**Background**

Sheet-metal shops load saws, lasers and guillotines from hoists with a single hook. One worker must move a sheet without slinging or clamping it. They need a two-pad self-powered vacuum lifting beam. The shops run the lifters and pay for repairs themselves.

**Goals**

- Carry flat, airtight sheet level, up to 150 kg.
- Take sheets from 600 x 300 mm to 2500 x 1250 mm, steel from 2 mm thick.
- Grip and release with the hoist control alone. A hand on the lifter only steers it.
- Hold at least twice the rated load, and make good small leaks while any permitted load hangs.
- Show the state of the grip at a glance, and sound a warning before the twofold reserve is lost.
- Keep 150 kg held for at least 20 s if a line to an indicator or warning device is torn off.

**Constraints**

- There is no electric or compressed-air supply at the hook.
- The hooks need a link opening of 60 x 110 mm in 13 mm bar.
- Height in use, link included: at most 800 mm. Length: at most 1300 mm, to pass between racks. Own mass: at most 25 kg.
- Workers steer or lift it by hand with up to 250 N.
- Duty is about 100 lifts a day, indoors, with dust and oil film.
- EN 13155 applies. Twice the rated load must leave no lasting deformation.
- Wearing parts must be standard or simple to replace with ordinary workshop tools. No planned service more than twice a year.
- Volume is 200 a year. It is a middle-priced product: cost matters, but not ahead of safe holding.

The designer's answer:

## What hangs on the hook

Rated load and a 21 kg lifter give (150 + 21) x 9.81 = 1.68 kN at the hook. Each pad carries 75 x 9.81 = 736 N. Twice the rated load is 2.94 kN of vacuum force. A worker adds 250 N at the handle.

## Making vacuum without a supply

| Choice | Options | Decision |
|---|---|---|
| Vacuum source | air ejector; battery pump; piston pulled by the hoist | Piston. The ejector needs an air line. The pump needs charging, and a flat battery stops work. |
| Grip and release | hand valve; valve that steps at each landing | Stepping valve. A hand valve needs more than the hoist control. |
| Bore | 163 mm, floats the full load; 120 mm, runs to a stop | 120 mm, for mass; it must grow before release, as shown below. |

The piston strokes 80 mm. The valve shuts after 15 mm, so 65 mm x 11,310 mm² = 0.74 litre is swept. With an estimated 0.48 litre of dead room, 0.48 / (0.48 + 0.74) = 0.4 bar remains: a vacuum of 0.6 bar.

At that vacuum the piston pulls 0.06 x 11,310 = 679 N, and the return spring adds 225 N. The frame takes 165 N of this, which leaves about 740 N, or 75 kg, floating. To float 150 kg the suction must reach 1472 + 165 - 225 = 1412 N. The dead room includes the 15 mm under the piston when the valve shuts, which widens with the bore. With the same stroke that takes a 163 mm bore: 1.36 litres swept, 0.48 litre + 15 mm x (20,900 - 11,310) mm² = 0.62 litre of dead room, 0.685 bar, 0.0685 x 20,900 = 1430 N. Cylinder and piston, an estimated 8.7 kg, would grow at least in proportion to the bore, by 8.7 x 43 / 120 = 3.1 kg, which brings the lifter to 24.1 kg. That leaves at most 0.9 kg under the limit for a longer barrel and for end plates that grow with the bore's square. With the 120 mm bore, heavier loads draw the piston onto a solid stop, and it has no stroke left for leaks. That is the main trade-off here. The bore must therefore grow to about 163 mm and the stroke to about 110 mm, which sweeps 1.99 litres and could draw 0.76 bar, or 1590 N, so that stroke stays in hand at 150 kg. The cup is aluminium: in steel it would weigh 0.44 litre x (7.85 - 2.7) = 2.3 kg more, and the larger bore would bring the lifter to at least 21 + 2.3 + (8.7 + 2.3) x 43 / 120 = 27.2 kg. With the aluminium cup it is the 24.1 kg above, but at equal thickness base and cover grow by a further (1.2 + 1.1) x (1.84 - 1.36) = 1.1 kg, and 30 mm more barrel weighs 0.4 kg: about 25.6 kg in all, over the limit. The barrel must therefore become aluminium too, which at the same wall saves 0.41 litre x (7.85 - 2.7) = 2.1 kg. Bore, stroke and mass are to be worked out.

## Two pads on one beam

The beam is 50 x 50 x 3 mm tube, 1000 mm long. With a pad at its outermost 460 mm, bending is at most 736 x 460 / 7,900 mm³ = 43 MPa.

Sleeves slide on the beam and lock with M10 knobs. Pad centres range from 270 to 920 mm. Closed, the lips span 500 mm, so a 600 mm sheet leaves 50 mm at each end. End pins and the clamp bars stop the sliders.

Each pad tilts 15° either way on an M10 bolt. A 2 mm sheet 2500 mm long has EI = 140 N·m² per metre of width. With 0.79 m overhangs its slope at the pads is 48 x 0.92 / 280 - 154 x 0.92³ / 3360 = 0.12 rad, about 7°.

The 230 mm rubber lip surrounds a 170 mm plate. A bearing bead keeps the sheet off the plate, and twelve channels across it let the vacuum reach the lip.

## A deep piston with its valve inside

The lip seal sits at the top of an 84 mm tall cup, so the gauge and alarm ports always stay below it. The hollow cup holds the valve and is open to the air above, so it adds no dead room.

The valve stem carries a cross pin between two cams. Landing on a hard pin in the base pushes the stem up and turns it 45°. Lifting lets a spring push it down and turn it 45° more. It drops alternately into a deep notch, where the disc seals, and a shallow one, where the disc stays 1.5 mm open. The cam tips are 2.3 mm apart and the pin is 4 mm thick, so it can't spin past them. A ball under the spring's cap keeps the turning stem from winding the spring up.

The return spring gives 45 N landed and 225 N at full stroke. The empty lifter hangs on it short of the stroke switch.

## A load path with no thread in the rod

The rod has its own 32 mm head. It bears on the crown, the crown on the lift stop, and the stop on the cover. Four M8 tie rods carry the pull to the base, and four M6 screws carry it to the beam.

The chain hangs on an 8 mm bolt in the rod's fork. Bending is 1680 x 14.25 / 4 / 50.3 mm³ = 119 MPa. Its castle nut is only finger tight and pinned, so it does not squeeze the cheeks.

## Knowing that it holds

An 80 mm gauge faces the worker. A battery alarm wakes over the last 5 % of the stroke and sounds below 0.45 bar. Light sheets may never reach that switch, so the board also wakes every 4 s and checks for a weak vacuum.

Gauge and alarm line are throttled to 0.3 mm inside their bosses. A torn tube lets in about 11 ml/s.

## Pieces at 200 a year

This volume favours bar, tube and plate over tooling. The pad seal has no stock form and gets a simple compression mould.

| Pieces | Material | Process |
|---|---|---|
| Beam; sleeves | S355 | sawn and drilled; beam galvanised |
| Clamp bars, lugs, ears, feet | S235 | cut from plate; pivots reamed after welding |
| Pad plates, base | aluminium 6061-T6 | turned, then milled |
| Pad seals; valve disc | NBR | compression moulded; cut from sheet |
| Barrel | S355 | turned and bored; honed and chromed after its bosses are welded on |
| Port bosses; guide bush | S235; phosphor bronze | turned |
| Cover | S355 | cut from plate, milled |
| Piston rod | C45 | turned, milled, ground, chromed |
| Fork bolt | 42CrMo4 | turned from hexagon bar |
| Crown, lift stop | S235 | turned |
| Cup, valve seat, cam spacer, breather cap | aluminium 6061-T6 | turned |
| Cams | 16MnCr5 | turned, milled, case hardened |
| Valve stem, spring cap | brass C360 | turned |
| Return spring; valve spring | spring steel; stainless 304 | coiled |
| Guard, tabs, grip strip; handle | DC01; S355 | cut from sheet or plate; guard and strip bent |
| Alarm case and lid | ABS | printed |
| Alarm board | FR4 | etched and assembled |

The chain sling, gauge, knobs, piston seal, O-rings, check valve, stroke switch, sensor, hoses and fittings are bought.

## Hoses and leads

A tee under the base feeds two clear, wire-reinforced 12 x 16 mm hoses, which arch over the beam to the pads. The alarm's 5 mm tube is clipped at both ends and gripped by a grommet. Each 9 V lead has its own kind of plug, so it works in no other header.

## Assembly and service

The tee with its two hoses and the tie rods go into the base first, then the guard over the front rods, the barrel, piston, return spring and cover. Gauge and alarm follow. The cylinder is then clamped to the beam, sliders are fitted, the hoses' free ends are pushed onto the pads' tails, the pads are hung, and the sling goes on last.

For a new piston seal, the stroke switch is unplugged, the fork bolt and four top nuts come off, the cover lifts away, the piston draws out upward and its crown is unscrewed. Pad seals stretch on by hand. Crown and stop are pressed on the rod, so these three are replaced as one unit.

## Check against the brief

| Target | Verdict |
|---|---|
| 150 kg, level | to be tested with the proof load |
| Sheet sizes | smallest met: pads need 500 x 230 mm; sealing on large, sagging 2 mm sheet to be tested |
| Hoist control alone | to be tested: valve stepping |
| Twice the load | to be tested. Sealing on 210 mm, two pads hold 4.2 kN, 2.8 times. If only the 170 mm plate counts, 2.7 kN, 1.85 times. The larger bore must leave over 2943 / 45,400 = 0.065 N/mm², or 0.65 bar. A floating load draws less vacuum in a wider bore, so it must stay under 1412 / 0.065 = 21,700 mm², or 166 mm. |
| Makes good leaks | **missed** above about 75 kg |
| EN 13155 | to be assessed; the missing reserve stroke above about 75 kg counts against it |
| Readable state | not shown: the 80 mm gauge at the front has plain ticks only, and a floating load's vacuum varies with its weight. The dial needs a marked danger range, and the piston rod a mark that appears when the stroke is nearly used up |
| Warning in time | to be tested: 0.45 bar gives 2.1 times on 210 mm, 1.4 on 170 mm; with the larger bore the alarm must be set to 0.65 bar. Just short of the switch, where the return spring gives 216 N, a leaking 20 kg sheet would then keep only (196 + 165 - 216) / 20,900 x 45,400 = 315 N, 1.6 times, without a warning, so the spring must be matched to the new frame's weight and the light-sheet limit set anew |
| Torn indicator line, 20 s | to be tested. From full vacuum about 43 s on 210 mm, 30 s on 170 mm; from the alarm's 0.45 bar only 26 s and 14 s. On 170 mm 150 kg needs 0.32 bar, so the larger bore with its alarm at 0.65 bar gives at least (0.65 - 0.32) x 2610 ml / 11 ml/s = 78 s |
| No supply at the hook | met |
| Link opening | met: 60 x 110 mm in 13 mm bar |
| Height, length, mass | met: 725 mm with the piston up, 1150 mm, 21 kg; 110 mm stroke lengthens both barrel and lift, to 725 + 2 x 30 = 785 mm; the larger bore and stroke bring the mass to about 25.6 kg, **missed** unless the barrel becomes aluminium |
| 250 N by hand | handle plate about 100 MPa; guard and welds to be tested |
| 100 lifts a day, dust and oil film | to be tested: wear of seal and cams |
| Twice the load, no deformation | to be tested; the fork bolt reaches about 225 MPa |
| Ordinary tools | met for seals, hoses and battery; a worn guide bush needs a press, so cover and bush are supplied as one spare |
| Service twice a year | to be tested; idling takes 0.05 mA x 4380 h = 219 of the battery's 550 mAh |
| Middle price | not costed |

Both pads share one vacuum circuit, so a torn pad hose loses the load. That needs clipped hoses, regular inspection and nobody under the sheet. Each pad port also needs a hose-break valve that shuts on a torn hose's rush of air; its trip flow, the release through it and the holding time are to be tested.

The larger bore and stroke, the aluminium barrel, the return spring and alarm settings that go with them, the marks on dial and rod, and the hose-break valves are not in the model that follows yet. They hold up its release.

design.py (build123d, millimetres) builds the pieces and their assembly, and ends with product, the parts list, where each made piece names the folder of its shop programs. Its other words: bodies: what moves as one, the first standing still; joins: how the copies of a body hold; joints: a tree, each at 0 in the pose drawn; after: joints that move first; holds_by: the pair that keeps a setting, or hand, or load; flexible: thin and springy; stops: copies that meet at the end of a range; followers: pushed along until they touch; springs: their two ends; cables: drawn only; order: each copy with the way it comes from, and how far; show: about six seconds of the product at work; stands: false if it is held, hung or bolted down; mounted: what a wall, door or bench holds; comes_out: pulls right out; slack: loose by nature, but captive; in_place: wound, tied or threaded where it sits; carries: the load of its use; yearly: how many are made in a year; spec: the ratings, loads, sizes and flows of such a product; tools: tool points with their payload. Part 1 of 3:

FILE: design.py
"""Two-pad self-powered vacuum lifting beam, 150 kg: the hoist pulls the piston, the piston makes the vacuum."""
from math import cos, radians, sin, sqrt, tan

from build123d import *


# Threads (major diameter, pitch) and clearance holes
G14, G18 = (13.157, 1.337), (9.728, 0.907)  # ISO 228 G1/4 and G1/8
PITCH = {3: 0.5, 4: 0.7, 5: 0.8, 6: 1, 8: 1.25, 10: 1.5}
CLEAR = {3: 3.4, 4: 4.5, 5: 5.5, 6: 6.6, 8: 9, 10: 11}
HEX = {4: (7, 2.8, 3.2, 5), 6: (10, 4, 5.2, 7), 8: (13, 5.3, 6.8, 9.2), 10: (16, 6.4, 8.4, 11.4)}  # flats, head, nut, locking nut
HEX_BEVEL = 0.06  # of the flats: how far down a hexagon's corners are turned off
WASHER = {4: (4.3, 9, 0.8), 6: (6.4, 12, 1.6), 8: (8.4, 16, 1.6)}
EDGE = 0.5  # broken edge and lead-in
PRESS = 0.03  # by which a hole is smaller than what is pressed into it

# Beam and clamps
BEAM_L, BEAM_W, BEAM_WALL, BEAM_R, BEAM_Z = 1000, 50, 3, 5, 117
END_PIN_X, END_PIN_D, END_PIN_L = 493, 6, 60
BAR_W, BAR_L, BAR_T, BAR_R = 34, 88, 12, 12
BAR_NOSE, BAR_TAIL = (5, 20), -2  # a nose under the beam, from y to y, stops the slider; from it the edge slants to that x and lets the hose by
CLAMP_X, CLAMP_Y = 76.5, 30
BAR_Z = BEAM_Z - BEAM_W / 2 - BAR_T

# Sliders
SLIDER_X, SLEEVE_L, SLEEVE_W, SLEEVE_WALL, SLEEVE_R = 440, 60, 60, 4, 6
SLIDER_IN_X = 135
WELD_NUT_AF, WELD_NUT_H = 17, 8
WELD_NUT_HOLE, WELD_NUT_COLLAR = 12.5, 1.15  # the centring collar of DIN 929 M10
KNOB_D, KNOB_T, KNOB_LOBES, KNOB_REACH, KNOB_STUD, KNOB_INSERT = 50, 12, 12, 60, 25, 16
PIVOT_Z, PIVOT_D, TILT = 61, 10, 15
LUG_W, LUG_T, LUG_FLANK, LUG_HEEL = 42, 12, 9, 24
LUG_TOP = BEAM_Z - SLEEVE_W / 2 - PIVOT_Z

# Pads
PAD_D, PLATE_D, PLATE_Z, PLATE_T, PLATE_RIM = 230, 170, 4, 15, 3
PLATE_GROOVE_D, PLATE_GROOVE_W, PLATE_UNDER_D = 158, 5, 166
PLATE_TAP, PLATE_DRILL = 12, 13.6
SEAL_STRETCH, TONGUE_SQUEEZE, BEAD_H = 1.5, 0.8, 2  # the seal grips its plate, and its bead keeps the load off the plate
CHANNELS, CHANNEL_W = 12, 6  # across the bead, so that the vacuum reaches out to the lip when the pad has settled
PORT_XY = 43
STRAINER_D, STRAINER_T, STRAINER_SEAT = 20, 1.5, 19.9
FOOT_REACH, FOOT_TIP, FOOT_T, FOOT_BOLT_R = 50, 10, 8, 33
EAR_W, EAR_T, EAR_GAP = 42, 8, 14
PLATE_TOP = PLATE_Z + PLATE_T
EAR_RISE = PIVOT_Z - PLATE_TOP - FOOT_T
LUG_DROP = (EAR_RISE - LUG_HEEL / 2 * tan(radians(TILT)) * cos(radians(TILT))) / cos(radians(TILT))  # a heel corner meets the foot at full tilt

# Cylinder
BASE_D, BASE_T, BASE_Z = 178, 15, BEAM_Z + BEAM_W / 2
BORE, BARREL_D, BARREL_L, BARREL_SEAT_D, BARREL_SINK = 120, 127, 194, 130, 1
SPIGOT_D, BASE_SPIGOT, COVER_SPIGOT = 119.8, 7, 2
BASE_RING_ROOT, BASE_RING_W, BASE_RING_Z = 116, 3.15, 17  # groove for a 115 x 2.5 O-ring
BARREL_LEAD = (1, 2)  # lead-in for the seals: deep, long
TEE_Y, TEE_DROP, TEE_HALF = -52, 28, 22
TEE_TAP, TEE_DRILL, PORT_D = 11, 13.2, 8
COVER_D, COVER_T, COVER_FLAT = 170, 6, BARREL_D / 2
TIE_XY, TIE_D, TIE_L, TIE_SINK = 54, 8, 226, 13  # threaded from end to end
BUSH_RIM_D, BUSH_RIM_T = 35, 2
ANVIL_D, ANVIL_L, ANVIL_HOLE = 6, 14, 15.5  # a hard pin, flush in the base, that the valve lands on
BUSH_D, BUSH_PRESS, BUSH_L = 30, 0.07, 12
CAP_D, CAP_T, CAP_Y, CAP_SCREW_X, CAP_GAP, CAP_GAP_Y = 40, 10, 39, 14, 2, -4
CAP_POCKET_D, CAP_POCKET, VENT_D = 18, 5, 14
LABEL_Z, LABEL_H, LABEL_ARC = 212, 109, 84
PORTS = GAUGE_PORT, ALARM_PORT = (-90, 223), (180, 205)  # angle and height; both lie under the lip seal's path
PORT_BOSS_D, PORT_BOSS_L, PORT_SEAT_D, PORT_SINK, PORT_TAP, PORT_HOLE = 16, 7.5, 16.2, 1, 6, 3
PORT_STUD, RESTRICTOR_D, RESTRICTOR_L = 5.5, 0.3, 1
BARREL_Z = BASE_Z + BASE_T - BARREL_SINK
COVER_Z = BARREL_Z + BARREL_L
COVER_TOP = COVER_Z + COVER_T
PISTON_Z = BASE_Z + BASE_T + BASE_SPIGOT
PORT_SEAT_R = BARREL_D / 2 - PORT_SINK

# Piston
STROKE = 80
CUP_D, CUP_H, CUP_BORE, CUP_FLOOR, CUP_RELIEF_D, CUP_RELIEF = 118, 84, 90, 16, 106, 2
SEAL_ROOT, SEAL_ROOM, SEAL_H = 110, 7.3, 7  # pneumatic lip seal 120 x 110 x 7
BAND_ROOT, BAND_W, BAND_Z = 114.9, 10, 5  # for guide tape 9.7 x 2.5, with room for the bore's chrome
CROWN_T, CROWN_SPIGOT, CROWN_SCREW_R, CROWN_VENT_D, CROWN_VENT_R = 10, 3, 50, 7, 23
WELL_D, WELL_WALL, WELL_SINK, WELL_FLOOR = 64, 4, 11.5, 6.5  # the crown is dished for the return spring
CUP_TAP, CUP_DRILL, FLOOR_TAP, FLOOR_DRILL, CHECK_R = 12, 15, 9.8, 11.2, 34
STOP_D, STOP_WEB, STOP_RECESS_D = 38, 12.5, 32
ROD_D, ROD_PLAY, ROD_SEAT_D, ROD_LEAD, ROD_HEAD_D, ROD_HEAD_T, ROD_HEAD_PLAY = 25, 0.2, 26, 2, 32, 4, 0.4  # the load hangs on the rod's own head: no thread can work loose
FORK_Z, FORK_TOP, FORK_W, FORK_FLAT, FORK_SLOT, FORK_DEPTH, FORK_HOLE = 392, 8.5, 20, 24, 8.5, 24, 8.2
FORK_MOUTH = 1.5  # lead-in of the slot, which also clears the bow of the chain's second link
FORK_BOLT_D, FORK_BOLT_L, FORK_BOLT_AF, FORK_BOLT_SHANK = 8, 35, 14, 20.3  # plain through both cheeks
CASTLE_H, CASTLE_HEX, CASTLE_D, CASTLE_SLOT, FORK_PIN_D, FORK_PIN_L = 9.5, 6.5, 12, 2.5, 2, 12  # castle nut M8 and its spring pin
# The return spring presses with 45 N landed and 225 N at full stroke: the empty lifter, 165 N, hangs on it short of the stroke switch
RETURN_WIRE, RETURN_D, RETURN_COILS, RETURN_FREE, RETURN_GROOVE_W, RETURN_SINK = 3.6, 59, 4.5, 134.5, 6, 1
FLOOR_Z = PISTON_Z + CUP_FLOOR
CROWN_Z = PISTON_Z + CUP_H
STOP_Z = CROWN_Z - WELL_SINK
STOP_H = COVER_Z - COVER_SPIGOT - STROKE - STOP_Z
ROD_Z = STOP_Z - WELL_FLOOR + ROD_HEAD_T
ROD_SEAT_L = STOP_Z + STOP_WEB - ROD_Z
ROD_L = FORK_Z + FORK_TOP - ROD_Z
FORK_PIN_AT = FORK_W + WASHER[8][2] + (CASTLE_HEX + CASTLE_H) / 2
RETURN_L, RETURN_GROOVE_R = COVER_Z + RETURN_SINK - STOP_Z, (RETURN_D - RETURN_WIRE) / 2

# Stroke switch in the cover, behind the guard: the crown presses it over the last 5 % of the stroke
SWITCH_AT, SWITCH_THREAD, SWITCH_L, SWITCH_GAP = (-15, -36), (8, 1), 28, 5
PLUNGER_D, PLUNGER_TRAVEL, PLUNGER_GUIDE, SWITCH_STROKE = 4, 5, 6, 4
SWITCH_Z = CROWN_Z + CROWN_T + STROKE + SWITCH_GAP

# Alternating vent valve
VALVE_D, VALVE_SCREW_R, VALVE_TRAVEL, VALVE_STEP, PILOT_PLAY = 49, 20, 15, 90, 0.15
SEAT_PILOT_D, SEAT_H, SEAT_ROOM_D, SEAT_HOLE, SEAT_T, SEAT_VENT_D = 30, 8, 22, 12, 3, 5
SEAT_RING_ROOT, SEAT_RING_W, SEAT_RING_Z = 26.8, 2.65, -8  # groove for a 26.5 x 2 O-ring
CAM_D, CAM_BORE, CAM_FLANGE, CAM_STEP, CAM_GAP, SPACER_BORE = 22, 16, 3, 1.5, 2.3, 26  # the gap is narrower than the cross pin, which never spins free
RAMP_ANGLE, RAMP_TURN, RAMP_RUN, RAMP_END = 40, 25, 6, 3.3  # a flat ramp faces along the pin's path 25 degrees before its notch, and is 37 degrees steep where the pin lands
NOTCH_R, NOTCH_PLAY, SHALLOW_NOTCH, DEEP_NOTCH, TOP_NOTCH = 2.15, 0.6, 0.3, 2.7, 1
LOWER_TEETH, UPPER_TEETH, TOWER_H, TOWER_T, TOWER_VENT = 10, 8.2, 12, 2, 6
STEM_D, TIP_D, NECK_D, STEM_HEAD, NOSE_D, NOSE_H, CROSS_PIN_D, CROSS_PIN_L = 15.8, 5.5, 4, 4, 6, 3, 4, 24
BALL_D, BALL_POCKET_D, DRILL_POINT = 3, 3.1, 140  # the spring's cap rides on a ball between two drilled cones, so that the turning stem doesn't wind the spring up
HAT_D, HAT_H, HAT_BORE, HAT_RIM_D, HAT_RIM_T, HAT_GAP = 10.5, 5, 7, 14.5, 1.2, 0.8
DISC_D, DISC_T, DISC_SQUEEZE = 15.5, 2, 0.25  # the spring seats the disc and the vacuum holds it down; it sinks in less than this
SPRING_WIRE, SPRING_D, SPRING_COILS, SPRING_FREE = 0.8, 13, 7, 34
SEAT_PILOT = CUP_FLOOR - CUP_RELIEF
NOTCH_SINK = (RAMP_RUN + RAMP_END) * tan(radians(RAMP_ANGLE)) - NOTCH_R / cos(radians(RAMP_ANGLE))  # from the tooth tips to the centre of a ramp's round end
LOWER_FACE = CAM_FLANGE + CAM_STEP + LOWER_TEETH
SPACER_L = 2 * CAM_STEP + LOWER_TEETH + CAM_GAP + UPPER_TEETH
LOWER_Z = FLOOR_Z + SEAT_H
UPPER_Z = LOWER_Z + CAM_FLANGE + SPACER_L
CROSS_PIN_AT = round(LOWER_Z + LOWER_FACE + CAM_GAP + NOTCH_SINK + TOP_NOTCH / 2 - PISTON_Z, 1)  # landed, the pin stands midway in an upper notch
DISC_AT = CUP_RELIEF + SEAT_T + VALVE_TRAVEL - DISC_SQUEEZE
STEM_L = CROSS_PIN_AT + STEM_HEAD
BALL_APEX = BALL_D / 2 / sin(radians(DRILL_POINT / 2))  # from the ball's centre to the point of either cone
POCKET_DEPTH = BALL_APEX - BALL_POCKET_D / 2 / tan(radians(DRILL_POINT / 2))
HAT_APEX = NOSE_H + BALL_APEX - HAT_GAP
HAT_DEPTH = HAT_APEX - HAT_BORE / 2 / tan(radians(DRILL_POINT / 2))
SPRING_Z = PISTON_Z + STEM_L + HAT_GAP + HAT_RIM_T
SPRING_L = UPPER_Z + CAM_FLANGE + TOWER_H - TOWER_T - SPRING_Z

# Sling: 6 x 18 grade 8 chain to EN 818-2, ordered wide enough inside for the fork bolt, coupling link, master link with a 60 x 110 opening
CHAIN_WIRE, CHAIN_PITCH, CHAIN_INSIDE, CHAIN_LINKS = 6, 18, 8.4, 5
BOW_WIRE, BOW_R, BOW_REACH, KNUCKLE_D, KNUCKLE_W, KNUCKLE_PIN = 7.5, 13, 22, 14, 4, 5
RING_WIRE, RING_W, RING_L = 13, 60, 110
CHAIN_Z = FORK_Z - 4
KNUCKLE_Z = CHAIN_Z + CHAIN_LINKS * CHAIN_PITCH + BOW_REACH
RING_Z = KNUCKLE_Z + BOW_REACH

# Guard and handle
SHEET, BEND_R = 2.5, 2.5
GUARD_Y, GUARD_Z, GUARD_W, GUARD_H, GUARD_LOW, GUARD_DEEP, GUARD_STEP = -64, 168, 87, 225, 40, 60, 100
GUARD_RELIEF, SHELF_GAP = 1.5, 0.8  # reliefs at the shelf's corners
GAUGE_HOLE, BARREL_WAY, LEAD_HOLE = 24, (7, 9), 12  # the barrel comes forward and down by so much, its boss in a slot
SPANNER_WINDOW = (47, 40, 10, 14)  # through the left bend, for the gauge's hexagon: height of the middle, height, width, depth
RIGHT_NOTCH, LEFT_NOTCH = (155, 16, 22), (143.5, 39, 26)  # height of the middle, width, depth
NOTCH_CORNER = 7.5
TAB_W, TAB_FRONT, TAB_BACK, TAB_CUT, TAB_HOLE, TAB_Z = 19.5, 28, 8, 3, 8.5, (183.5, 324.5)
HANDLE_BACK_W, HANDLE_W, HANDLE_SHOULDER, HANDLE_L, HANDLE_R, HANDLE_T = 94, 166, 57, 118, 12, 4
GRIP_W, GRIP_FROM, GRIP_TO, GRIP_R, GRIP_FRONT_R = 124, 60, 100, 8, 2
STRIP_W, STRIP_T, STRIP_R, STRIP_UNDER, STRIP_OVER, STRIP_PLAY = 110, 2, 1, 17, 5, 0.3  # the plate is too thick to hem, so its rolled edge is a strip of its own
GUARD_FACE = GUARD_Y - SHEET

# Gauge, hoses and fittings
GAUGE_Z, GAUGE_D, GAUGE_H, DIAL_D, DIAL_AT, DIAL_SWEEP = GAUGE_PORT[1], 79, 19, 72, 12, 270
GAUGE_NECK, GAUGE_AF, GAUGE_HEX = 6, 14, 4.5  # its taper thread stands out of the boss, and is drawn up until the dial is upright
GAUGE_STEM = GAUGE_NECK + PORT_STUD
ELBOW_RISE, ELBOW_REACH = 9, 16
HOSE_D, HOSE_BORE, TAIL_AF, TAIL_HEX, TAIL_BARB, TAIL_THREAD, CLIP_W = 16, 12, 19, 5, 28, 9, 7
CLIP_SQUEEZE, HOSE_RIB, HOSE_RIBS = 0.4, 4, 5
TUBE_D = 5
TUBE_BORE, NOZZLE_D, NOZZLE_L, TUBE_CLIP_W, GROMMET_BORE = 2.5, 3, 6, 3, 4.6  # the tube is stretched over both nozzles and clipped, and the grommet grips it

# Alarm: x across, y up, z out of the guard
BOX_W, BOX_H, BOX_D, BOX_WALL, BOX_R, BOX_Z, LID_T = 76, 118, 49.5, 2.5, 4, 331.5, 3
LID_SCREW = (33, 53)
HORN_Y, HORN_W, HORN_H, HORN_T, HORN_SCREW, LAMP_Y = -36.5, 40, 34, 3, (15.5, 11.5), -12
HORN_BODY, HORN_DEPTH, POST_D, INSERT_D, INSERT_L = 26, 14, 9, 4, 6
BOX_STUD, BOX_STUD_D, BOX_STUD_L = (22, 50), 4, 12  # flush behind the guard, so that the cover lifts past them
SIDE_Z, GROMMET_Y, GROMMET_D, BUTTON_Y, BUTTON_D = 39.5, -23.5, 8, -9.5, 7
LEAD_AT = (-8, 50)  # where the stroke switch's leads come through the back
BOARD_W, BOARD_H, BOARD_T, BOARD_R, BOARD_Y, BOARD_SCREW, BOSS_D, BOSS_H = 58, 50, 1.6, 2, -15, (25, 21), 7, 7
SENSOR_AT, PLUG_X, PLUG_Y, PLUG_PITCH = (-12, GROMMET_Y - BOARD_Y), (-17, -8.5, 0, 9, 17), 19, 2.5
XH2, PH2, PH3 = (PLUG_PITCH, 7.4, 5.75, 7, 10), (2, 5.9, 4.5, 6, 8), (4, 7.9, 4.5, 6, 8)  # JST plugs: span of the poles, width, depth, height of header and of plug
PLUG_SIZES = (XH2, XH2, XH2, PH3, PH2)  # sounder and battery carry 9 V, and each has a plug of its own kind
SENSOR_W, SENSOR_H = 7, 3.5
PILOT_D, PILOT_DEPTH = 2.3, 8.5  # for tapping screws 2.9 x 9.5
HOLDER_Y, HOLDER_SCREW_X, BATTERY = 29, 15, (48.5, 26.5, 17.5)  # 6LR61 block
POLE_Y, CONTACT_ROOM, CONTACT_T, CONTACT_H = 6.35, 2, 0.3, 18
BOARD_Z = HOLDER_Z = BOX_WALL + BOSS_H

ON_FLOOR = (Align.CENTER, Align.CENTER, Align.MIN)
HANGING = (Align.CENTER, Align.CENTER, Align.MAX)


def half_section(*corners):
    """The half section of a round piece through its (radius, z) corners; a third number chamfers that corner."""
    points = []
    for before, corner, after in zip(corners[-1:] + corners[:-1], corners, corners[1:] + corners[:1]):
        here = Vector(corner[:2])
        points += [here + (Vector(other[:2]) - here).normalized() * corner[2] for other in (before, after)] if len(corner) > 2 else [here]
    with BuildSketch(Plane.XZ) as section:
        with BuildLine():
            Polyline(*points, close=True)
        make_face()
    return section.sketch


def square_tube(width, wall, radius):
    with BuildSketch(Plane.YZ) as section:
        RectangleRounded(width, width, radius)
        RectangleRounded(width - 2 * wall, width - 2 * wall, radius - wall, mode=Mode.SUBTRACT)
    return section.sketch


def hexagon(flats, height):
    """A hexagon with turned-off corners, standing on z = 0."""
    corner, drop = flats / sqrt(3) + 0.1, flats * HEX_BEVEL
    with BuildPart() as part:
        with BuildSketch():
            RegularPolygon(flats / 2, 6, major_radius=False)
        extrude(amount=height)
        revolve(half_section((0, 0), (flats / 2 - 0.05, 0), (corner, drop), (corner, height - drop), (flats / 2 - 0.05, height), (0, height)), mode=Mode.INTERSECT)
    return part.part


def grid(x, y):
    """The four places at +-x, +-y."""
    return [(i * x, j * y) for j in (-1, 1) for i in (-1, 1)]


def ring_of(radius, start=0):
    """Four places on a circle."""
    return [tuple(Vector(radius, 0).rotate(Axis.Z, start + 90 * k))[:2] for k in range(4)]


def port_seat(angle, z):
    """The flat for a boss on the barrel; its z points outward."""
    return Rot(0, 0, angle) * Pos(PORT_SEAT_R, 0, z) * Rot(0, 90, 0)


# ---- Beam, sliders and pads

def make_beam():
    with BuildPart() as part:
        extrude(square_tube(BEAM_W, BEAM_WALL, BEAM_R), amount=BEAM_L / 2, both=True)
        with Locations((-END_PIN_X, 0), (END_PIN_X, 0)):
            Hole(END_PIN_D / 2)
    return part.part


def make_clamp_bar():
    """Its nose points to +x; the left one is turned over."""
    side, end, nose = BAR_W / 2, BAR_L / 2, SLIDER_IN_X - SLEEVE_L / 2 - CLAMP_X
    with BuildPart() as part:
        with BuildSketch():
            Polygon((-side, -end), (side, -end), (side, BAR_NOSE[0]), (nose, BAR_NOSE[0]), (nose, BAR_NOSE[1]), (BAR_TAIL, end), (-side, end), align=None)
            fillet(vertices().sort_by(Axis.Y)[2:], BAR_R / 3)
            fillet(vertices().group_by(Axis.Y)[0], BAR_R)
        extrude(amount=BAR_T)
        with Locations((0, -CLAMP_Y), (0, CLAMP_Y)):
            Hole(CLEAR[6] / 2)
    return part.part


def make_sleeve():
    with BuildPart() as part:
        extrude(square_tube(SLEEVE_W, SLEEVE_WALL, SLEEVE_R), amount=SLEEVE_L / 2, both=True)
        with Locations(Plane.XZ.offset(SLEEVE_W / 2)):
            Hole(WELD_NUT_HOLE / 2, 2 * SLEEVE_WALL)
    return part.part


def make_lug():
    with BuildPart() as part:
        with BuildSketch():
            half = [(LUG_HEEL / 2, -LUG_DROP), (LUG_W / 2, -LUG_FLANK), (LUG_W / 2, LUG_TOP)]
            Polygon(*half, *[(-x, y) for x, y in reversed(half)], align=None)
        extrude(amount=LUG_T)
        Hole(PIVOT_D / 2)
    return part.part


def make_pad_ear():
    with BuildPart() as part:
        with BuildSketch():
            Circle(EAR_W / 2)
            Rectangle(EAR_W, EAR_RISE, align=(Align.CENTER, Align.MAX))
        extrude(amount=EAR_T)
        Hole(PIVOT_D / 2)
    return part.part


def make_pad_foot():
    with BuildPart() as part:
        with BuildSketch():
            Rectangle(2 * FOOT_REACH, 2 * FOOT_REACH)
            chamfer(vertices(), FOOT_REACH - FOOT_TIP)
        extrude(amount=FOOT_T)
        with Locations(*ring_of(FOOT_BOLT_R)):
            Hole(CLEAR[6] / 2)
    return part.part


def make_pad_plate():
    rim = PLATE_T - PLATE_RIM
    with BuildPart() as part:
        revolve(half_section((0, 0), (PLATE_UNDER_D / 2, 0, 2), (PLATE_UNDER_D / 2, rim - PLATE_GROOVE_W), (PLATE_GROOVE_D / 2, rim - PLATE_GROOVE_W),
                             (PLATE_GROOVE_D / 2, rim), (PLATE_D / 2, rim), (PLATE_D / 2, PLATE_T, EDGE), (0, PLATE_T)))
        with Locations(Plane.XY.offset(PLATE_T)), Locations(*ring_of(FOOT_BOLT_R)):
            Hole(3, PLATE_DRILL)  # M6, blind so that the plate stays airtight
        with Locations((PORT_XY, PORT_XY)):
            Hole(G14[0] / 2)
            Cylinder(STRAINER_SEAT / 2, STRAINER_T, align=ON_FLOOR, mode=Mode.SUBTRACT)
    return part.part


def make_pad_seal():
    top, lip, inner, tongue = PLATE_TOP - PLATE_RIM, PAD_D / 2, PLATE_UNDER_D / 2 - SEAL_STRETCH, PLATE_GROOVE_D / 2 - SEAL_STRETCH
    shoulder, bead, under = PLATE_D / 2 + 2, PLATE_Z - BEAD_H, top - PLATE_GROOVE_W - TONGUE_SQUEEZE
    with BuildPart() as part:
        with BuildSketch(Plane.XZ):
            with BuildLine():
                RadiusArc((shoulder, top), (lip, 1), 90)
                Polyline((lip, 1), (lip, 0), (lip - 2, 0), (inner + 11, 8), (inner + 8, bead), (inner, bead), (inner, under),
                         (tongue, under), (tongue, top), (shoulder, top))  # lip, bearing bead and tongue
            make_face()
        revolve()
        with PolarLocations(inner + 4, CHANNELS):
            Box(12, CHANNEL_W, PLATE_Z, align=ON_FLOOR, mode=Mode.SUBTRACT)
    return part.part


# ---- Cylinder

def make_base():
    top, spigot = BASE_T + BASE_SPIGOT, SPIGOT_D / 2
    with BuildPart() as part:
        revolve(half_section((0, 0), (BASE_D / 2, 0, EDGE), (BASE_D / 2, BASE_T, EDGE), (BARREL_SEAT_D / 2, BASE_T), (BARREL_SEAT_D / 2, BASE_T - BARREL_SINK),
                             (spigot, BASE_T - BARREL_SINK), (spigot, BASE_RING_Z), (BASE_RING_ROOT / 2, BASE_RING_Z), (BASE_RING_ROOT / 2, BASE_RING_Z + BASE_RING_W),
                             (spigot, BASE_RING_Z + BASE_RING_W), (spigot, top, EDGE), (0, top)))
        with Locations(*grid(TIE_XY, TIE_XY)):
            Hole(TIE_D / 2)
        with Locations(*grid(CLAMP_X, CLAMP_Y)):
            Hole(CLEAR[6] / 2)
        with Locations((0, TEE_Y)):
            Hole(PORT_D / 2)
            Cylinder(G14[0] / 2, TEE_DRILL, align=ON_FLOOR, mode=Mode.SUBTRACT)
        with Locations((0, 0, top)):
            Hole((ANVIL_D - PRESS) / 2, ANVIL_HOLE)
    return part.part


def make_barrel():
    bore, (deep, long) = BORE / 2, BARREL_LEAD
    with BuildPart() as part:
        revolve(half_section((bore, long), (bore + deep, 0), (BARREL_D / 2, 0), (BARREL_D / 2, BARREL_L), (bore + deep, BARREL_L), (bore, BARREL_L - long)))
        with Locations(*[Pos(0, 0, -BARREL_Z) * port_seat(*port) for port in PORTS]):
            Cylinder(PORT_SEAT_D / 2, 2 * PORT_SINK, align=ON_FLOOR, mode=Mode.SUBTRACT)
            Hole(PORT_HOLE / 2, BARREL_D - BORE)
    return part.part


def make_port_boss():
    with BuildPart() as part:
        revolve(half_section((G18[0] / 2, 0), (PORT_BOSS_D / 2, 0), (PORT_BOSS_D / 2, PORT_BOSS_L, EDGE), (G18[0] / 2, PORT_BOSS_L)))
    return part.part


def cover_outline():
    with BuildSketch() as outline:
        Circle(COVER_D / 2)
        with Locations((0, -COVER_FLAT)):
            Rectangle(COVER_D, COVER_D, align=(Align.CENTER, Align.MAX), mode=Mode.SUBTRACT)
    return outline.sketch


def make_cover():
    with BuildPart() as part:
        extrude(cover_outline(), amount=COVER_T)
        revolve(half_section((0, 0), (0, -COVER_SPIGOT), (SPIGOT_D / 2, -COVER_SPIGOT), (SPIGOT_D / 2, 0)))
        with BuildSketch(Plane.XY.offset(RETURN_SINK)):  # seat of the return spring
            Circle(RETURN_GROOVE_R + RETURN_GROOVE_W / 2)
            Circle(RETURN_GROOVE_R - RETURN_GROOVE_W / 2, mode=Mode.SUBTRACT)
        extrude(amount=-COVER_SPIGOT - RETURN_SINK, mode=Mode.SUBTRACT)
        Hole(BUSH_D / 2)
        with Locations(SWITCH_AT):
            Hole(SWITCH_THREAD[0] / 2)
        with Locations(*grid(TIE_XY, TIE_XY)):
            Hole(CLEAR[8] / 2)
        with Locations((-CAP_SCREW_X, CAP_Y), (CAP_SCREW_X, CAP_Y)):
            Hole(2)
        with Locations((0, CAP_Y, COVER_T)):  # the cap keeps the strainer in its seat
            CounterBoreHole(VENT_D / 2, STRAINER_SEAT / 2, STRAINER_T)
    return part.part


def make_guide_bush():
    seat = (BUSH_D + BUSH_PRESS) / 2
    with BuildPart() as part:
        revolve(half_section((ROD_D / 2, -BUSH_L, EDGE), (seat, -BUSH_L, EDGE), (seat, 0), (BUSH_RIM_D / 2, 0), (BUSH_RIM_D / 2, BUSH_RIM_T, EDGE), (ROD_D / 2, BUSH_RIM_T, EDGE)))
    return part.part


def make_breather_cap():
    with BuildPart() as part:
        revolve(half_section((0, 0), (CAP_D / 2, 0), (CAP_D / 2, CAP_T, EDGE), (0, CAP_T)))
        Cylinder(CAP_POCKET_D / 2, CAP_POCKET, align=ON_FLOOR, mode=Mode.SUBTRACT)
        with Locations((0, CAP_GAP_Y)):
            Box(2 * CAP_D, CAP_D, CAP_GAP, align=(Align.CENTER, Align.MAX, Align.MIN), mode=Mode.SUBTRACT)
        with Locations((-CAP_SCREW_X, 0), (CAP_SCREW_X, 0)):
            Hole(CLEAR[4] / 2)
    return part.part


# ---- Piston

def make_piston_rod():
    """From the face of its head that bears on the crown."""
    rod, seat, head = (ROD_D - ROD_PLAY) / 2, (ROD_SEAT_D + PRESS) / 2, ROD_HEAD_D / 2
    with BuildPart() as part:
        revolve(half_section((0, -ROD_HEAD_T), (head, -ROD_HEAD_T, EDGE), (head, 0), (seat, 0), (seat, ROD_SEAT_L), (rod, ROD_SEAT_L + ROD_LEAD), (rod, ROD_L, EDGE), (0, ROD_L)))
        with BuildSketch(Plane.XZ):
            with Locations((0, ROD_L)):
                SlotOverall(2 * FORK_DEPTH, FORK_SLOT, rotation=90)
                RegularPolygon(FORK_SLOT / 2 + FORK_MOUTH, 4)
            with Locations(*[(side * (FORK_W + FORK_SLOT) / 2, ROD_L) for side in (-1, 1)]):
                SlotOverall(2 * FORK_FLAT, FORK_SLOT, rotation=90)
        extrude(amount=ROD_D, both=True, mode=Mode.SUBTRACT)
        with Locations(Pos(0, 0, ROD_L - FORK_TOP) * Rot(0, 90, 0)):
            Hole(FORK_HOLE / 2)
    return part.part


def make_fork_bolt():
    with BuildPart() as part:
        add(hexagon(FORK_BOLT_AF, HEX[FORK_BOLT_D][1]))
        revolve(half_section((0, 0), (0, -FORK_BOLT_L), (FORK_BOLT_D / 2, -FORK_BOLT_L, 0.8), (FORK_BOLT_D / 2, 0)))
        with Locations(Pos(0, 0, -FORK_PIN_AT) * Rot(90, 0, 0)):
            Hole(FORK_PIN_D / 2)
    return part.part


def make_lift_stop():
    with BuildPart() as part:
        revolve(half_section((ROD_SEAT_D / 2, 0, EDGE), (STOP_D / 2, 0, EDGE), (STOP_D / 2, STOP_H, EDGE), (STOP_RECESS_D / 2, STOP_H, EDGE),
                             (STOP_RECESS_D / 2, STOP_WEB), (ROD_SEAT_D / 2, STOP_WEB, EDGE)))
    return part.part


def make_return_spring():
    return make_ring(RETURN_D - 2 * RETURN_WIRE, RETURN_D, RETURN_L)


def make_piston_crown():
    pilot, well, recess, bottom = (CUP_BORE - PILOT_PLAY) / 2, WELL_D / 2, (ROD_HEAD_D + ROD_HEAD_PLAY) / 2, -WELL_SINK - WELL_FLOOR
    with BuildPart() as part:
        revolve(half_section((ROD_SEAT_D / 2, bottom + ROD_HEAD_T, EDGE), (recess, bottom + ROD_HEAD_T), (recess, bottom, EDGE), (well + WELL_WALL, bottom, EDGE),
                             (well + WELL_WALL, -CROWN_SPIGOT), (pilot, -CROWN_SPIGOT, EDGE), (pilot, 0), (CUP_D / 2, 0, EDGE), (CUP_D / 2, CROWN_T, EDGE),
                             (well, CROWN_T, 1), (well, -WELL_SINK), (ROD_SEAT_D / 2, -WELL_SINK, EDGE)))
        with Locations(*ring_of(CROWN_SCREW_R)):
            Hole(CLEAR[5] / 2)
        with Locations(*ring_of(CROWN_VENT_R, 45)):
            Hole(CROWN_VENT_D / 2)
    return part.part


def make_piston_cup():
    skirt, step = CUP_D / 2, CUP_H - SEAL_ROOM
    with BuildPart() as part:
        revolve(half_section((SEAT_PILOT_D / 2, CUP_RELIEF, EDGE), (CUP_RELIEF_D / 2, CUP_RELIEF), (CUP_RELIEF_D / 2, 0), (skirt, 0, 1),
                             (skirt, BAND_Z), (BAND_ROOT / 2, BAND_Z), (BAND_ROOT / 2, BAND_Z + BAND_W), (skirt, BAND_Z + BAND_W),
                             (skirt, step, EDGE), (SEAL_ROOT / 2, step), (SEAL_ROOT / 2, CUP_H, EDGE), (CUP_BORE / 2, CUP_H, EDGE),
                             (CUP_BORE / 2, CUP_FLOOR), (SEAT_PILOT_D / 2, CUP_FLOOR, 1)))
        with Locations(Plane.XY.offset(CUP_H)), Locations(*ring_of(CROWN_SCREW_R)):
            Hole(2.5, CUP_DRILL)
        with Locations(Plane.XY.offset(CUP_FLOOR)):
            with Locations(*ring_of(VALVE_SCREW_R, 45)):
                Hole(2.5, FLOOR_DRILL)
            with Locations((CHECK_R, 0)):
                Hole(G18[0] / 2)
    return part.part


# ---- Alternating valve

def make_valve_seat():
    pilot, root = (SEAT_PILOT_D - 0.1) / 2, SEAT_RING_ROOT / 2
    with BuildPart() as part:
        revolve(half_section((SEAT_HOLE / 2, -SEAT_PILOT), (pilot, -SEAT_PILOT, EDGE), (pilot, SEAT_RING_Z), (root, SEAT_RING_Z), (root, SEAT_RING_Z + SEAT_RING_W),
                             (pilot, SEAT_RING_Z + SEAT_RING_W), (pilot, 0), (VALVE_D / 2, 0, EDGE), (VALVE_D / 2, SEAT_H, EDGE), (SEAT_ROOM_D / 2, SEAT_H, EDGE),
                             (SEAT_ROOM_D / 2, SEAT_T - SEAT_PILOT), (SEAT_HOLE / 2, SEAT_T - SEAT_PILOT)))
        with Locations(*ring_of(VALVE_SCREW_R, 45)):
            Hole(CLEAR[5] / 2)
        with Locations(Pos(0, 0, SEAT_H / 2) * Rot(0, 90, 0), Pos(0, 0, SEAT_H / 2) * Rot(90, 0, 0)):
            Hole(SEAT_VENT_D / 2)
    return part.part


def cam_ramp(face, up, angle):
    """The section of the ramp, with its round end, that leads to the notch at that angle about z; the tooth tips lie at z = face."""
    end = Vector(RAMP_END, face - up * NOTCH_SINK)
    foot = end + Vector(0, -up * NOTCH_R).rotate(Axis.Z, -up * RAMP_ANGLE)
    with BuildSketch(Plane.YZ.rotated((0, 0, angle - RAMP_TURN))) as ramp:
        with Locations(end):
            Circle(NOTCH_R)
        Polygon(*[(-RAMP_RUN, face), (foot.X, foot.Y), (end.X, end.Y), (end.X, face)][::up], align=None)
    return ramp.sketch


def cam_notch(face, up, extra, angle):
    """The section of a notch, sunk by extra under its ramp's end."""
    centre = face - up * (NOTCH_SINK + extra)
    with BuildSketch(Plane.YZ.rotated((0, 0, angle))) as notch:
        with Locations((NOTCH_PLAY / 2, centre)):
            SlotCenterToCenter(NOTCH_PLAY, 2 * NOTCH_R)
        with Locations((NOTCH_PLAY / 2, (face + centre) / 2)):
            Rectangle(2 * NOTCH_R + NOTCH_PLAY, abs(face - centre))
    return notch.sketch


def make_lower_cam():
    pilot, step = (SEAT_ROOM_D - PILOT_PLAY) / 2, (SPACER_BORE - PILOT_PLAY) / 2
    with BuildPart() as part:
        revolve(half_section((CAM_BORE / 2, -CAM_STEP, EDGE), (pilot, -CAM_STEP, EDGE), (pilot, 0), (VALVE_D / 2, 0, EDGE), (VALVE_D / 2, CAM_FLANGE, EDGE), (step, CAM_FLANGE),
                             (step, CAM_FLANGE + CAM_STEP, EDGE), (CAM_D / 2, CAM_FLANGE + CAM_STEP), (CAM_D / 2, LOWER_FACE), (CAM_BORE / 2, LOWER_FACE)))
        for k, extra in enumerate(2 * (DEEP_NOTCH, SHALLOW_NOTCH)):  # deep notches let the disc seat, shallow ones hold it open
            extrude(cam_notch(LOWER_FACE, 1, extra, VALVE_STEP * k), amount=CAM_D, mode=Mode.SUBTRACT)
            extrude(cam_ramp(LOWER_FACE, 1, VALVE_STEP * k), amount=CAM_D, mode=Mode.SUBTRACT)
        with Locations(*ring_of(VALVE_SCREW_R, 45)):
            Hole(CLEAR[5] / 2)
    return part.part


def make_upper_cam():
    step, face, top = (SPACER_BORE - PILOT_PLAY) / 2, -CAM_STEP - UPPER_TEETH, CAM_FLANGE + TOWER_H
    with BuildPart() as part:
        revolve(half_section((CAM_BORE / 2, face), (CAM_D / 2, face), (CAM_D / 2, -CAM_STEP), (step, -CAM_STEP, EDGE), (step, 0), (VALVE_D / 2, 0, EDGE), (VALVE_D / 2, CAM_FLANGE, EDGE),
                             (CAM_D / 2, CAM_FLANGE, EDGE), (CAM_D / 2, top, EDGE), (TOWER_VENT / 2, top), (TOWER_VENT / 2, top - TOWER_T), (CAM_BORE / 2, top - TOWER_T, EDGE)))
        for k in range(4):
            extrude(cam_notch(face, -1, TOP_NOTCH, VALVE_STEP * k), amount=CAM_D, mode=Mode.SUBTRACT)
            extrude(cam_ramp(face, -1, VALVE_STEP * k), amount=CAM_D, mode=Mode.SUBTRACT)
        with Locations(*ring_of(VALVE_SCREW_R)):
            Hole(CLEAR[5] / 2)
    return part.part


def make_cam_spacer():
    with BuildPart() as part:
        revolve(half_section((SPACER_BORE / 2, 0, EDGE), (VALVE_D / 2, 0, EDGE), (VALVE_D / 2, SPACER_L, EDGE), (SPACER_BORE / 2, SPACER_L, EDGE)))
        with Locations(*ring_of(VALVE_SCREW_R, 45)):
            Hole(CLEAR[5] / 2)
    return part.part


def make_valve_stem():
    top = STEM_L + NOSE_H
    with BuildPart() as part:
        revolve(half_section((0, 0), (TIP_D / 2, 0, 1), (TIP_D / 2, DISC_AT), (NECK_D / 2, DISC_AT), (NECK_D / 2, DISC_AT + DISC_T), (STEM_D / 2, DISC_AT + DISC_T),
                             (STEM_D / 2, STEM_L, 1), (NOSE_D / 2, STEM_L), (NOSE_D / 2, top, EDGE), (BALL_POCKET_D / 2, top), (BALL_POCKET_D / 2, top - POCKET_DEPTH), (0, top - BALL_APEX)))
        with Locations(Pos(0, 0, CROSS_PIN_AT) * Rot(0, 90, 0)):
            Hole((CROSS_PIN_D - PRESS) / 2)
    return part.part


def make_spring_cap():
    """A hat that hangs on the ball: the spring stands on its rim, below the ball, and so keeps it level."""
    with BuildPart() as part:
        revolve(half_section((0, HAT_APEX), (HAT_BORE / 2, HAT_DEPTH), (HAT_BORE / 2, 0), (HAT_RIM_D / 2, 0), (HAT_RIM_D / 2, HAT_RIM_T, EDGE), (HAT_D / 2, HAT_RIM_T), (HAT_D / 2, HAT_H, EDGE), (0, HAT_H)))
    return part.part


def make_ring(bore, outside, height):
    with BuildPart() as part:
        with BuildSketch():
            Circle(outside / 2)
            Circle(bore / 2, mode=Mode.SUBTRACT)
        extrude(amount=height)
    return part.part


def make_valve_disc():
    return make_ring(NECK_D, DISC_D, DISC_T)


def make_valve_spring():
    return make_ring(SPRING_D - 2 * SPRING_WIRE, SPRING_D, SPRING_L)


# ---- Guard and handle: the origin is on the guard's back, at its foot

def make_guard():
    half, outer = GUARD_W / 2, BEND_R + SHEET
    with BuildPart() as part:
        with BuildSketch():
            RectangleRounded(GUARD_W, 4 * GUARD_DEEP, outer, align=(Align.CENTER, Align.MAX))
            with Locations((0, -SHEET)):
                RectangleRounded(GUARD_W - 2 * SHEET, 4 * GUARD_DEEP, BEND_R, align=(Align.CENTER, Align.MAX), mode=Mode.SUBTRACT)
        extrude(amount=GUARD_H)
        with BuildSketch(Plane.YZ):
            Polygon((0, outer + GUARD_RELIEF), (0, GUARD_H), (-GUARD_DEEP, GUARD_H), (-GUARD_DEEP, GUARD_STEP), (-GUARD_LOW, GUARD_STEP), (-GUARD_LOW, 0), (-outer, 0), (-outer, outer + GUARD_RELIEF), align=None)
        extrude(amount=GUARD_W, both=True, mode=Mode.INTERSECT)
        with BuildSketch(Plane.YZ):  # the shelf under the gauge
            RectangleRounded(4 * GUARD_LOW, GUARD_H, outer, align=(Align.MAX, Align.MIN))
            with Locations((-SHEET, SHEET)):
                RectangleRounded(4 * GUARD_LOW, GUARD_H, BEND_R, align=(Align.MAX, Align.MIN), mode=Mode.SUBTRACT)
            Rectangle(GUARD_LOW, outer + GUARD_RELIEF, align=(Align.MAX, Align.MIN), mode=Mode.INTERSECT)
        extrude(amount=half - outer - GUARD_RELIEF, both=True)
        with Locations((0, -GUARD_LOW, 0)):
            Box(GUARD_W - 2 * (SHEET + SHELF_GAP), GUARD_LOW - outer - GUARD_RELIEF, SHEET, align=(Align.CENTER, Align.MIN, Align.MIN))
        for side, (z, width, depth) in ((1, RIGHT_NOTCH), (-1, LEFT_NOTCH)):
            with BuildSketch(Plane.YZ.offset(side * half)):
                with Locations((-GUARD_DEEP, z)):
                    RectangleRounded(2 * depth, width, NOTCH_CORNER)
            extrude(amount=outer, both=True, mode=Mode.SUBTRACT)
        z, height, width, depth = SPANNER_WINDOW
        with Locations((-half, 0, z)):
            Box(2 * width, 2 * depth, height, mode=Mode.SUBTRACT)
        with BuildSketch(Plane.XZ):
            with Locations((0, GAUGE_Z - GUARD_Z + BARREL_WAY[1] / 2)):
                SlotCenterToCenter(BARREL_WAY[1], GAUGE_HOLE, rotation=90)
        extrude(amount=SHEET, mode=Mode.SUBTRACT)
        with Locations(Plane.XZ), Locations((0, BOX_Z - GUARD_Z)):
            with Locations(*grid(*BOX_STUD)):
                Hole(BOX_STUD_D / 2)
            with Locations(LEAD_AT):
                Hole(LEAD_HOLE / 2)
    return part.part


def make_guard_tab():
    """About the tie rod that runs through it: a pull on the handle bears on the rod, not on the nuts' friction."""
    root = GUARD_W / 2 - TIE_XY
    with BuildPart() as part:
        with BuildSketch():
            Polygon((root, -TAB_FRONT), (root + TAB_W, -TAB_FRONT), (root + TAB_W, TAB_BACK), (root + TAB_CUT, TAB_BACK), (root, TAB_BACK - TAB_CUT), align=None)
            fillet(vertices().group_by(Axis.X)[-1], 2)
            Circle(TAB_HOLE / 2, mode=Mode.SUBTRACT)
        extrude(amount=SHEET)
    return part.part


def make_handle():
    with BuildPart() as part:
        with BuildSketch():
            half = [(HANDLE_W / 2, -HANDLE_L), (HANDLE_W / 2, -HANDLE_SHOULDER), (HANDLE_BACK_W / 2, 0)]
            Polygon(*half, *[(-x, y) for x, y in reversed(half)], align=None)
            fillet(vertices(), HANDLE_R)
            with Locations((0, -(GRIP_FROM + GRIP_TO) / 2)):
                Rectangle(GRIP_W, GRIP_TO - GRIP_FROM, mode=Mode.SUBTRACT)
            for y, radius in ((-GRIP_FROM, GRIP_R), (-GRIP_TO, GRIP_FRONT_R)):
                fillet(face().inner_wires()[0].vertices().filter_by_position(Axis.Y, y - EDGE, y + EDGE), radius)
            with Locations((0, -HANDLE_L)):  # room for the strip's upper leg
                Rectangle(STRIP_W + 2 * STRIP_PLAY, 2 * STRIP_OVER, mode=Mode.SUBTRACT)
        extrude(amount=HANDLE_T)
    return part.part


def make_grip_strip():
    """The rolled edge that the fingers close round, about the axis of its bend: one leg lies under the handle, one flush with its top."""
    outer = STRIP_R + STRIP_T
    with BuildPart() as part:
        with BuildSketch(Plane.YZ):
            Circle(outer)
            Circle(STRIP_R, mode=Mode.SUBTRACT)
            Rectangle(outer, 2 * outer, align=(Align.MIN, Align.CENTER), mode=Mode.SUBTRACT)
            for z, leg in ((STRIP_R, STRIP_OVER), (-outer, STRIP_UNDER)):
                with Locations((0, z)):
                    Rectangle(leg, STRIP_T, align=(Align.MIN, Align.MIN))
        extrude(amount=STRIP_W / 2, both=True)
    return part.part


# ---- Alarm

def make_alarm_case():
    with BuildPart() as part:
        with BuildSketch():
            RectangleRounded(BOX_W, BOX_H, BOX_R)
        extrude(amount=BOX_D)
        with BuildSketch(Plane.XY.offset(BOX_WALL)):
            Rectangle(BOX_W - 2 * BOX_WALL, BOX_H - 2 * BOX_WALL)
            with Locations(*grid(*LID_SCREW)):
                RectangleRounded(POST_D, POST_D, 1, mode=Mode.SUBTRACT)
        extrude(amount=BOX_D, mode=Mode.SUBTRACT)
        with Locations(Plane.XY.offset(BOX_D)), Locations(*grid(*LID_SCREW)):
            Hole(INSERT_D / 2, INSERT_L + 2)
        with Locations(*grid(*BOX_STUD)):
            Hole(CLEAR[BOX_STUD_D] / 2)
        with Locations(LEAD_AT):
            Hole(GROMMET_D / 2)
        with Locations((0, BOARD_Y, BOARD_Z)), Locations(*grid(*BOARD_SCREW)):
            Cylinder(BOSS_D / 2, BOSS_H, align=HANGING)
            Hole(PILOT_D / 2, PILOT_DEPTH)
        with Locations(*[(side * HOLDER_SCREW_X, HOLDER_Y, HOLDER_Z) for side in (-1, 1)]):
            Cylinder(BOSS_D / 2 + 2, BOSS_H, align=HANGING)
            Hole(PILOT_D / 2, PILOT_DEPTH)
        for y, d in ((GROMMET_Y, GROMMET_D), (BUTTON_Y, BUTTON_D + 0.3)):
            with Locations(Pos(-BOX_W / 2, y, SIDE_Z) * Rot(0, -90, 0)):
                Hole(d / 2, BOX_WALL)
    return part.part


def make_alarm_lid():
    with BuildPart() as part:
        with BuildSketch():
            RectangleRounded(BOX_W, BOX_H, BOX_R)
        extrude(amount=LID_T)
        chamfer(faces().sort_by(Axis.Z)[-1].edges(), EDGE)
        with BuildSketch():  # four ribs locate it in the case
            with Locations(*[(side * (BOX_W / 2 - BOX_WALL - 1.3), 0) for side in (-1, 1)]):
                Rectangle(2, BOX_H - 4 * POST_D)
            with Locations(*[(0, side * (BOX_H / 2 - BOX_WALL - 1.3)) for side in (-1, 1)]):
                Rectangle(BOX_W - 4 * POST_D, 2)
        extrude(amount=-2)
        with Locations((0, HORN_Y)), Locations(*grid(*HORN_SCREW)):
            Cylinder(2.75, 4, align=HANGING)
        with Locations(Plane.XY.offset(LID_T)):
            with Locations(*grid(*LID_SCREW)):
                CounterSinkHole(CLEAR[3] / 2, 3.4, counter_sink_angle=90)
            with Locations((0, HORN_Y)):
                Hole(HORN_BODY / 2 + 0.3)
                with Locations(*grid(*HORN_SCREW)):
                    Hole(0.85)
            with Locations((0, LAMP_Y)):
                Hole(1.55)
    return part.part


def make_alarm_board():
    with BuildPart() as part:
        with BuildSketch():
            RectangleRounded(BOARD_W, BOARD_H, BOARD_R)
            with Locations(*grid(*BOARD_SCREW)):
                Circle(1.6, mode=Mode.SUBTRACT)
        extrude(amount=BOARD_T)
    return part.part


# ---- Bought parts

def make_oval_link(wire, inside_w, inside_l):
    """In the XZ plane, the lower end of its opening at the origin."""
    radius, straight = (inside_w + wire) / 2, inside_l - inside_w
    with BuildPart() as part:
        for z, turn in ((inside_w / 2, 180), (inside_w / 2 + straight, -180)):
            with BuildSketch(Plane.XY.offset(z)):
                with Locations((radius, 0)):
                    Circle(wire / 2)
            revolve(axis=Axis((0, 0, z), (0, turn, 0)), revolution_arc=180)
        with Locations((-radius, 0, inside_w / 2), (radius, 0, inside_w / 2)):
            Cylinder(wire / 2, straight, align=ON_FLOOR)
    return part.part


def make_coupling_half():
    """About its knuckle pins: one eye lies inside the other half's, one outside."""
    leg = BOW_REACH + BOW_WIRE / 2 - BOW_R
    with BuildPart() as part:
        with BuildSketch(Plane.XY.offset(leg)):
            with Locations((BOW_R, 0)):
                Circle(BOW_WIRE / 2)
        revolve(axis=Axis((0, 0, leg), (0, -1, 0)), revolution_arc=180)
        for side in (-1, 1):
            with Locations((side * BOW_R, 0, KNUCKLE_D / 2 + 0.3)):
                Cylinder(BOW_WIRE / 2, leg - KNUCKLE_D / 2 - 0.3, align=ON_FLOOR)
            with BuildSketch(Plane.YZ.offset(side * BOW_R + 0.05)):
                Circle(KNUCKLE_D / 2)
                with Locations((0, leg - 1)):
                    Circle(BOW_WIRE / 2 - 1)
                make_hull()
                Circle(KNUCKLE_PIN / 2, mode=Mode.SUBTRACT)
            extrude(amount=KNUCKLE_W)
    return part.part


def make_coupling_pin():
    with BuildPart() as part:
        Cylinder(KNUCKLE_PIN / 2, 2 * KNUCKLE_W + 0.1, align=ON_FLOOR)
        Cylinder(4, 1.5, align=HANGING)
    return part.part

def make_knob():
    """About its stud, whose tip is the origin."""
    back = KNOB_REACH - KNOB_T
    with BuildPart() as part:
        revolve(half_section((5, KNOB_STUD), (10, KNOB_STUD, 1), (11, back - 5), (KNOB_D / 2, back), (KNOB_D / 2, KNOB_REACH, 2), (16, KNOB_REACH), (15, KNOB_REACH - 2.5),
                             (0, KNOB_REACH - 2.5), (0, KNOB_STUD + KNOB_INSERT), (5, KNOB_STUD + KNOB_INSERT)))
        with PolarLocations(KNOB_D / 2 + 4.5, KNOB_LOBES, 180 / KNOB_LOBES):
            Hole(6.2, 2 * KNOB_REACH)
    return part.part


def make_pin(d, length):
    with BuildPart() as part:
        revolve(half_section((0, 0), (d / 2, 0, d / 10), (d / 2, length, d / 10), (0, length)))
    return part.part


def make_spring_pin(d, length):
    with BuildPart() as part:
        add(make_pin(d, length))
        Hole(0.3 * d)
        Box(0.13 * d, d, length, align=(Align.CENTER, Align.MIN, Align.MIN), mode=Mode.SUBTRACT)
    return part.part


def make_tie_rod():
    with BuildPart() as part:
        revolve(half_section((0, 0), (0, -TIE_L), (TIE_D / 2, -TIE_L, 0.6), (TIE_D / 2, 0)))
    return part.part


def make_ball(d):
    with BuildPart() as part:
        Sphere(d / 2)
    return part.part


def make_gauge_case():
    """From its back; the R1/8 stem points to -z, its taper drawn parallel"""
    rim = GAUGE_D / 2
    with BuildPart() as part:
        with Locations((0, 0, -GAUGE_HEX)):
            add(hexagon(GAUGE_AF, GAUGE_HEX))
        Hole(1.5)
        revolve(half_section((1.5, RESTRICTOR_L - GAUGE_STEM), (RESTRICTOR_D / 2, RESTRICTOR_L - GAUGE_STEM), (RESTRICTOR_D / 2, -GAUGE_STEM),
                             (G18[0] / 2, -GAUGE_STEM, EDGE), (G18[0] / 2, 0), (rim - 1.5, 0, 2), (rim - 1.5, GAUGE_H - 8),
                             (rim, GAUGE_H - 8), (rim, GAUGE_H, 1.2), (DIAL_D / 2 - 0.8, GAUGE_H), (DIAL_D / 2 - 0.8, GAUGE_H - 1), (DIAL_D / 2, GAUGE_H - 1),
                             (DIAL_D / 2, GAUGE_H - 2.5), (DIAL_D / 2 - 0.8, GAUGE_H - 2.5), (DIAL_D / 2 - 0.8, DIAL_AT + 1), (DIAL_D / 2, DIAL_AT + 1), (DIAL_D / 2, DIAL_AT), (0, DIAL_AT), (0, 4), (1.5, 4)))
    return part.part


def make_gauge_dial():
    with BuildPart() as part:
        add(make_ring(2.1, DIAL_D, 1))
        with BuildSketch(Plane.XY.offset(1)):
            with PolarLocations(30.5, 11, -45, DIAL_SWEEP, endpoint=True):
                Rectangle(6, 1)
            with PolarLocations(32, 10, -45 + DIAL_SWEEP / 20, DIAL_SWEEP):
                Rectangle(3, 0.6)
        extrude(amount=-0.4, mode=Mode.SUBTRACT)
    return part.part


def make_gauge_pointer():
    with BuildPart() as part:
        with BuildSketch(Plane.XY.offset(1.6)):
            Polygon((-10, -1.5), (30, -0.4), (30, 0.4), (-10, 1.5), align=None)
            with Locations((0, 0), (-10, 0)):
                Circle(3.4)
        extrude(amount=0.6)
        Cylinder(1, 2, align=ON_FLOOR)
    return part.part


def make_disc(d, height):
    with BuildPart() as part:
        Cylinder(d / 2, height, align=ON_FLOOR)
    return part.part


def make_tee():
    """The run along x with G1/4 sockets, the G1/4 stud up."""
    with BuildPart() as part:
        with Locations(Rot(0, 90, 0)):
            Cylinder(8, 2 * TEE_HALF)
        for side in (-90, 90):
            with Locations(Rot(0, side, 0) * Pos(0, 0, 9)):
                Cylinder(9.5, TEE_HALF - 9, align=ON_FLOOR)
        Cylinder(7.5, TEE_DROP - 16, align=ON_FLOOR)
        with Locations((0, 0, TEE_DROP - 17)):
            Cylinder(9.5, 12, align=ON_FLOOR)
        with Locations((0, 0, TEE_DROP - 6)):
            add(hexagon(TAIL_AF, 6))
        with Locations((0, 0, TEE_DROP)):
            Cylinder(G14[0] / 2, TAIL_THREAD, align=ON_FLOOR)
        Cylinder(PORT_D / 2, 2 * TEE_DROP, align=ON_FLOOR, mode=Mode.SUBTRACT)
        for side in (-90, 90):
            with Locations(Rot(0, side, 0) * Pos(0, 0, TEE_HALF)):
                CounterBoreHole(PORT_D / 2 + 0.5, G14[0] / 2, TAIL_THREAD + 2, TEE_HALF)
    return part.part


def make_hose_tail():
    barb = HOSE_BORE / 2
    teeth = [corner for k in range(4) for corner in ((barb - 0.3, TAIL_HEX + TAIL_BARB - 18 + 4.5 * k), (barb + 0.4, TAIL_HEX + TAIL_BARB - 18 + 4.5 * k))]
    with BuildPart() as part:
        add(hexagon(TAIL_AF, TAIL_HEX))
        revolve(half_section((0, -TAIL_THREAD), (G14[0] / 2, -TAIL_THREAD, 0.8), (G14[0] / 2, 1), (barb, 1), (barb, TAIL_HEX + 8), *teeth, (barb - 0.5, TAIL_HEX + TAIL_BARB), (0, TAIL_HEX + TAIL_BARB)))
        Hole(PORT_D / 2 + 0.5)
    return part.part


def make_hose_end():
    """Plain under the clip, ribbed by its wire beyond; the helix is drawn as rings"""
    outer = HOSE_D / 2
    valleys = [corner for k in range(HOSE_RIBS) for corner in ((outer, TAIL_BARB - HOSE_RIB * (HOSE_RIBS - k)), (outer - 0.5, TAIL_BARB - HOSE_RIB * (HOSE_RIBS - k - 0.5)))]
    with BuildPart() as part:
        revolve(half_section((HOSE_BORE / 2, 0), (outer, 0), *valleys, (outer, TAIL_BARB), (HOSE_BORE / 2, TAIL_BARB)))
    return part.part


def make_tube_clip():
    with BuildPart() as part:
        Cylinder(TUBE_D / 2 + 0.4, TUBE_CLIP_W, align=ON_FLOOR)
        with Locations((TUBE_D / 2 + 0.9, 0)):
            Box(2.2, 2.2, TUBE_CLIP_W, align=ON_FLOOR)
        Hole((TUBE_D - CLIP_SQUEEZE) / 2)
    return part.part


def make_hose_clip():
    with BuildPart() as part:
        Cylinder(HOSE_D / 2 + 0.6, CLIP_W, align=ON_FLOOR)
        with Locations(Pos(HOSE_D / 2 + 2.8, 0, CLIP_W / 2) * Rot(90, 0, 0)):
            Box(5, CLIP_W - 1, 9)
            Cylinder(2.4, 15)
        Hole((HOSE_D - CLIP_SQUEEZE) / 2)
    return part.part


def make_strainer():
    with BuildPart() as part:
        revolve(half_section((0, 0), (STRAINER_D / 2, 0), (STRAINER_D / 2, STRAINER_T), (STRAINER_D / 2 - 1, STRAINER_T), (STRAINER_D / 2 - 1, 0.5), (0, 0.5)))
        with Locations(*[place for place in GridLocations(2.8, 2.8, 7, 7) if place.position.length < 7]):
            Box(2.2, 2.2, 2, mode=Mode.SUBTRACT)  # the mesh is drawn coarse
    return part.part


def make_lip_seal():
    """The lips point up, to the side of the higher pressure."""
    inner, outer = SEAL_ROOT / 2, BORE / 2
    with BuildPart() as part:
        revolve(half_section((inner + 0.3, 0), (outer - 0.5, 0), (outer + 0.35, SEAL_H - 1), (outer - 0.6, SEAL_H), (outer - 1.8, 2.5), (inner + 1.8, 2.5), (inner + 0.6, SEAL_H), (inner - 0.35, SEAL_H - 1)))
    return part.part


def make_guide_ring():
    with BuildPart() as part:
        add(make_ring(BAND_ROOT, BORE - 0.1, BAND_W - 0.3))
        Box(4, BORE, BAND_W, align=(Align.CENTER, Align.MAX, Align.MIN), mode=Mode.SUBTRACT)  # its gap lets air up to the gauge
    return part.part


def make_check_valve():
    with BuildPart() as part:
        add(hexagon(13, 18))
        Cylinder(G18[0] / 2, 9, align=HANGING)
        for z in (-9, 10):  # inlet and outlet; the poppet lies between them
            with Locations((0, 0, z)):
                Cylinder(2.5, 8, align=ON_FLOOR, mode=Mode.SUBTRACT)
    return part.part
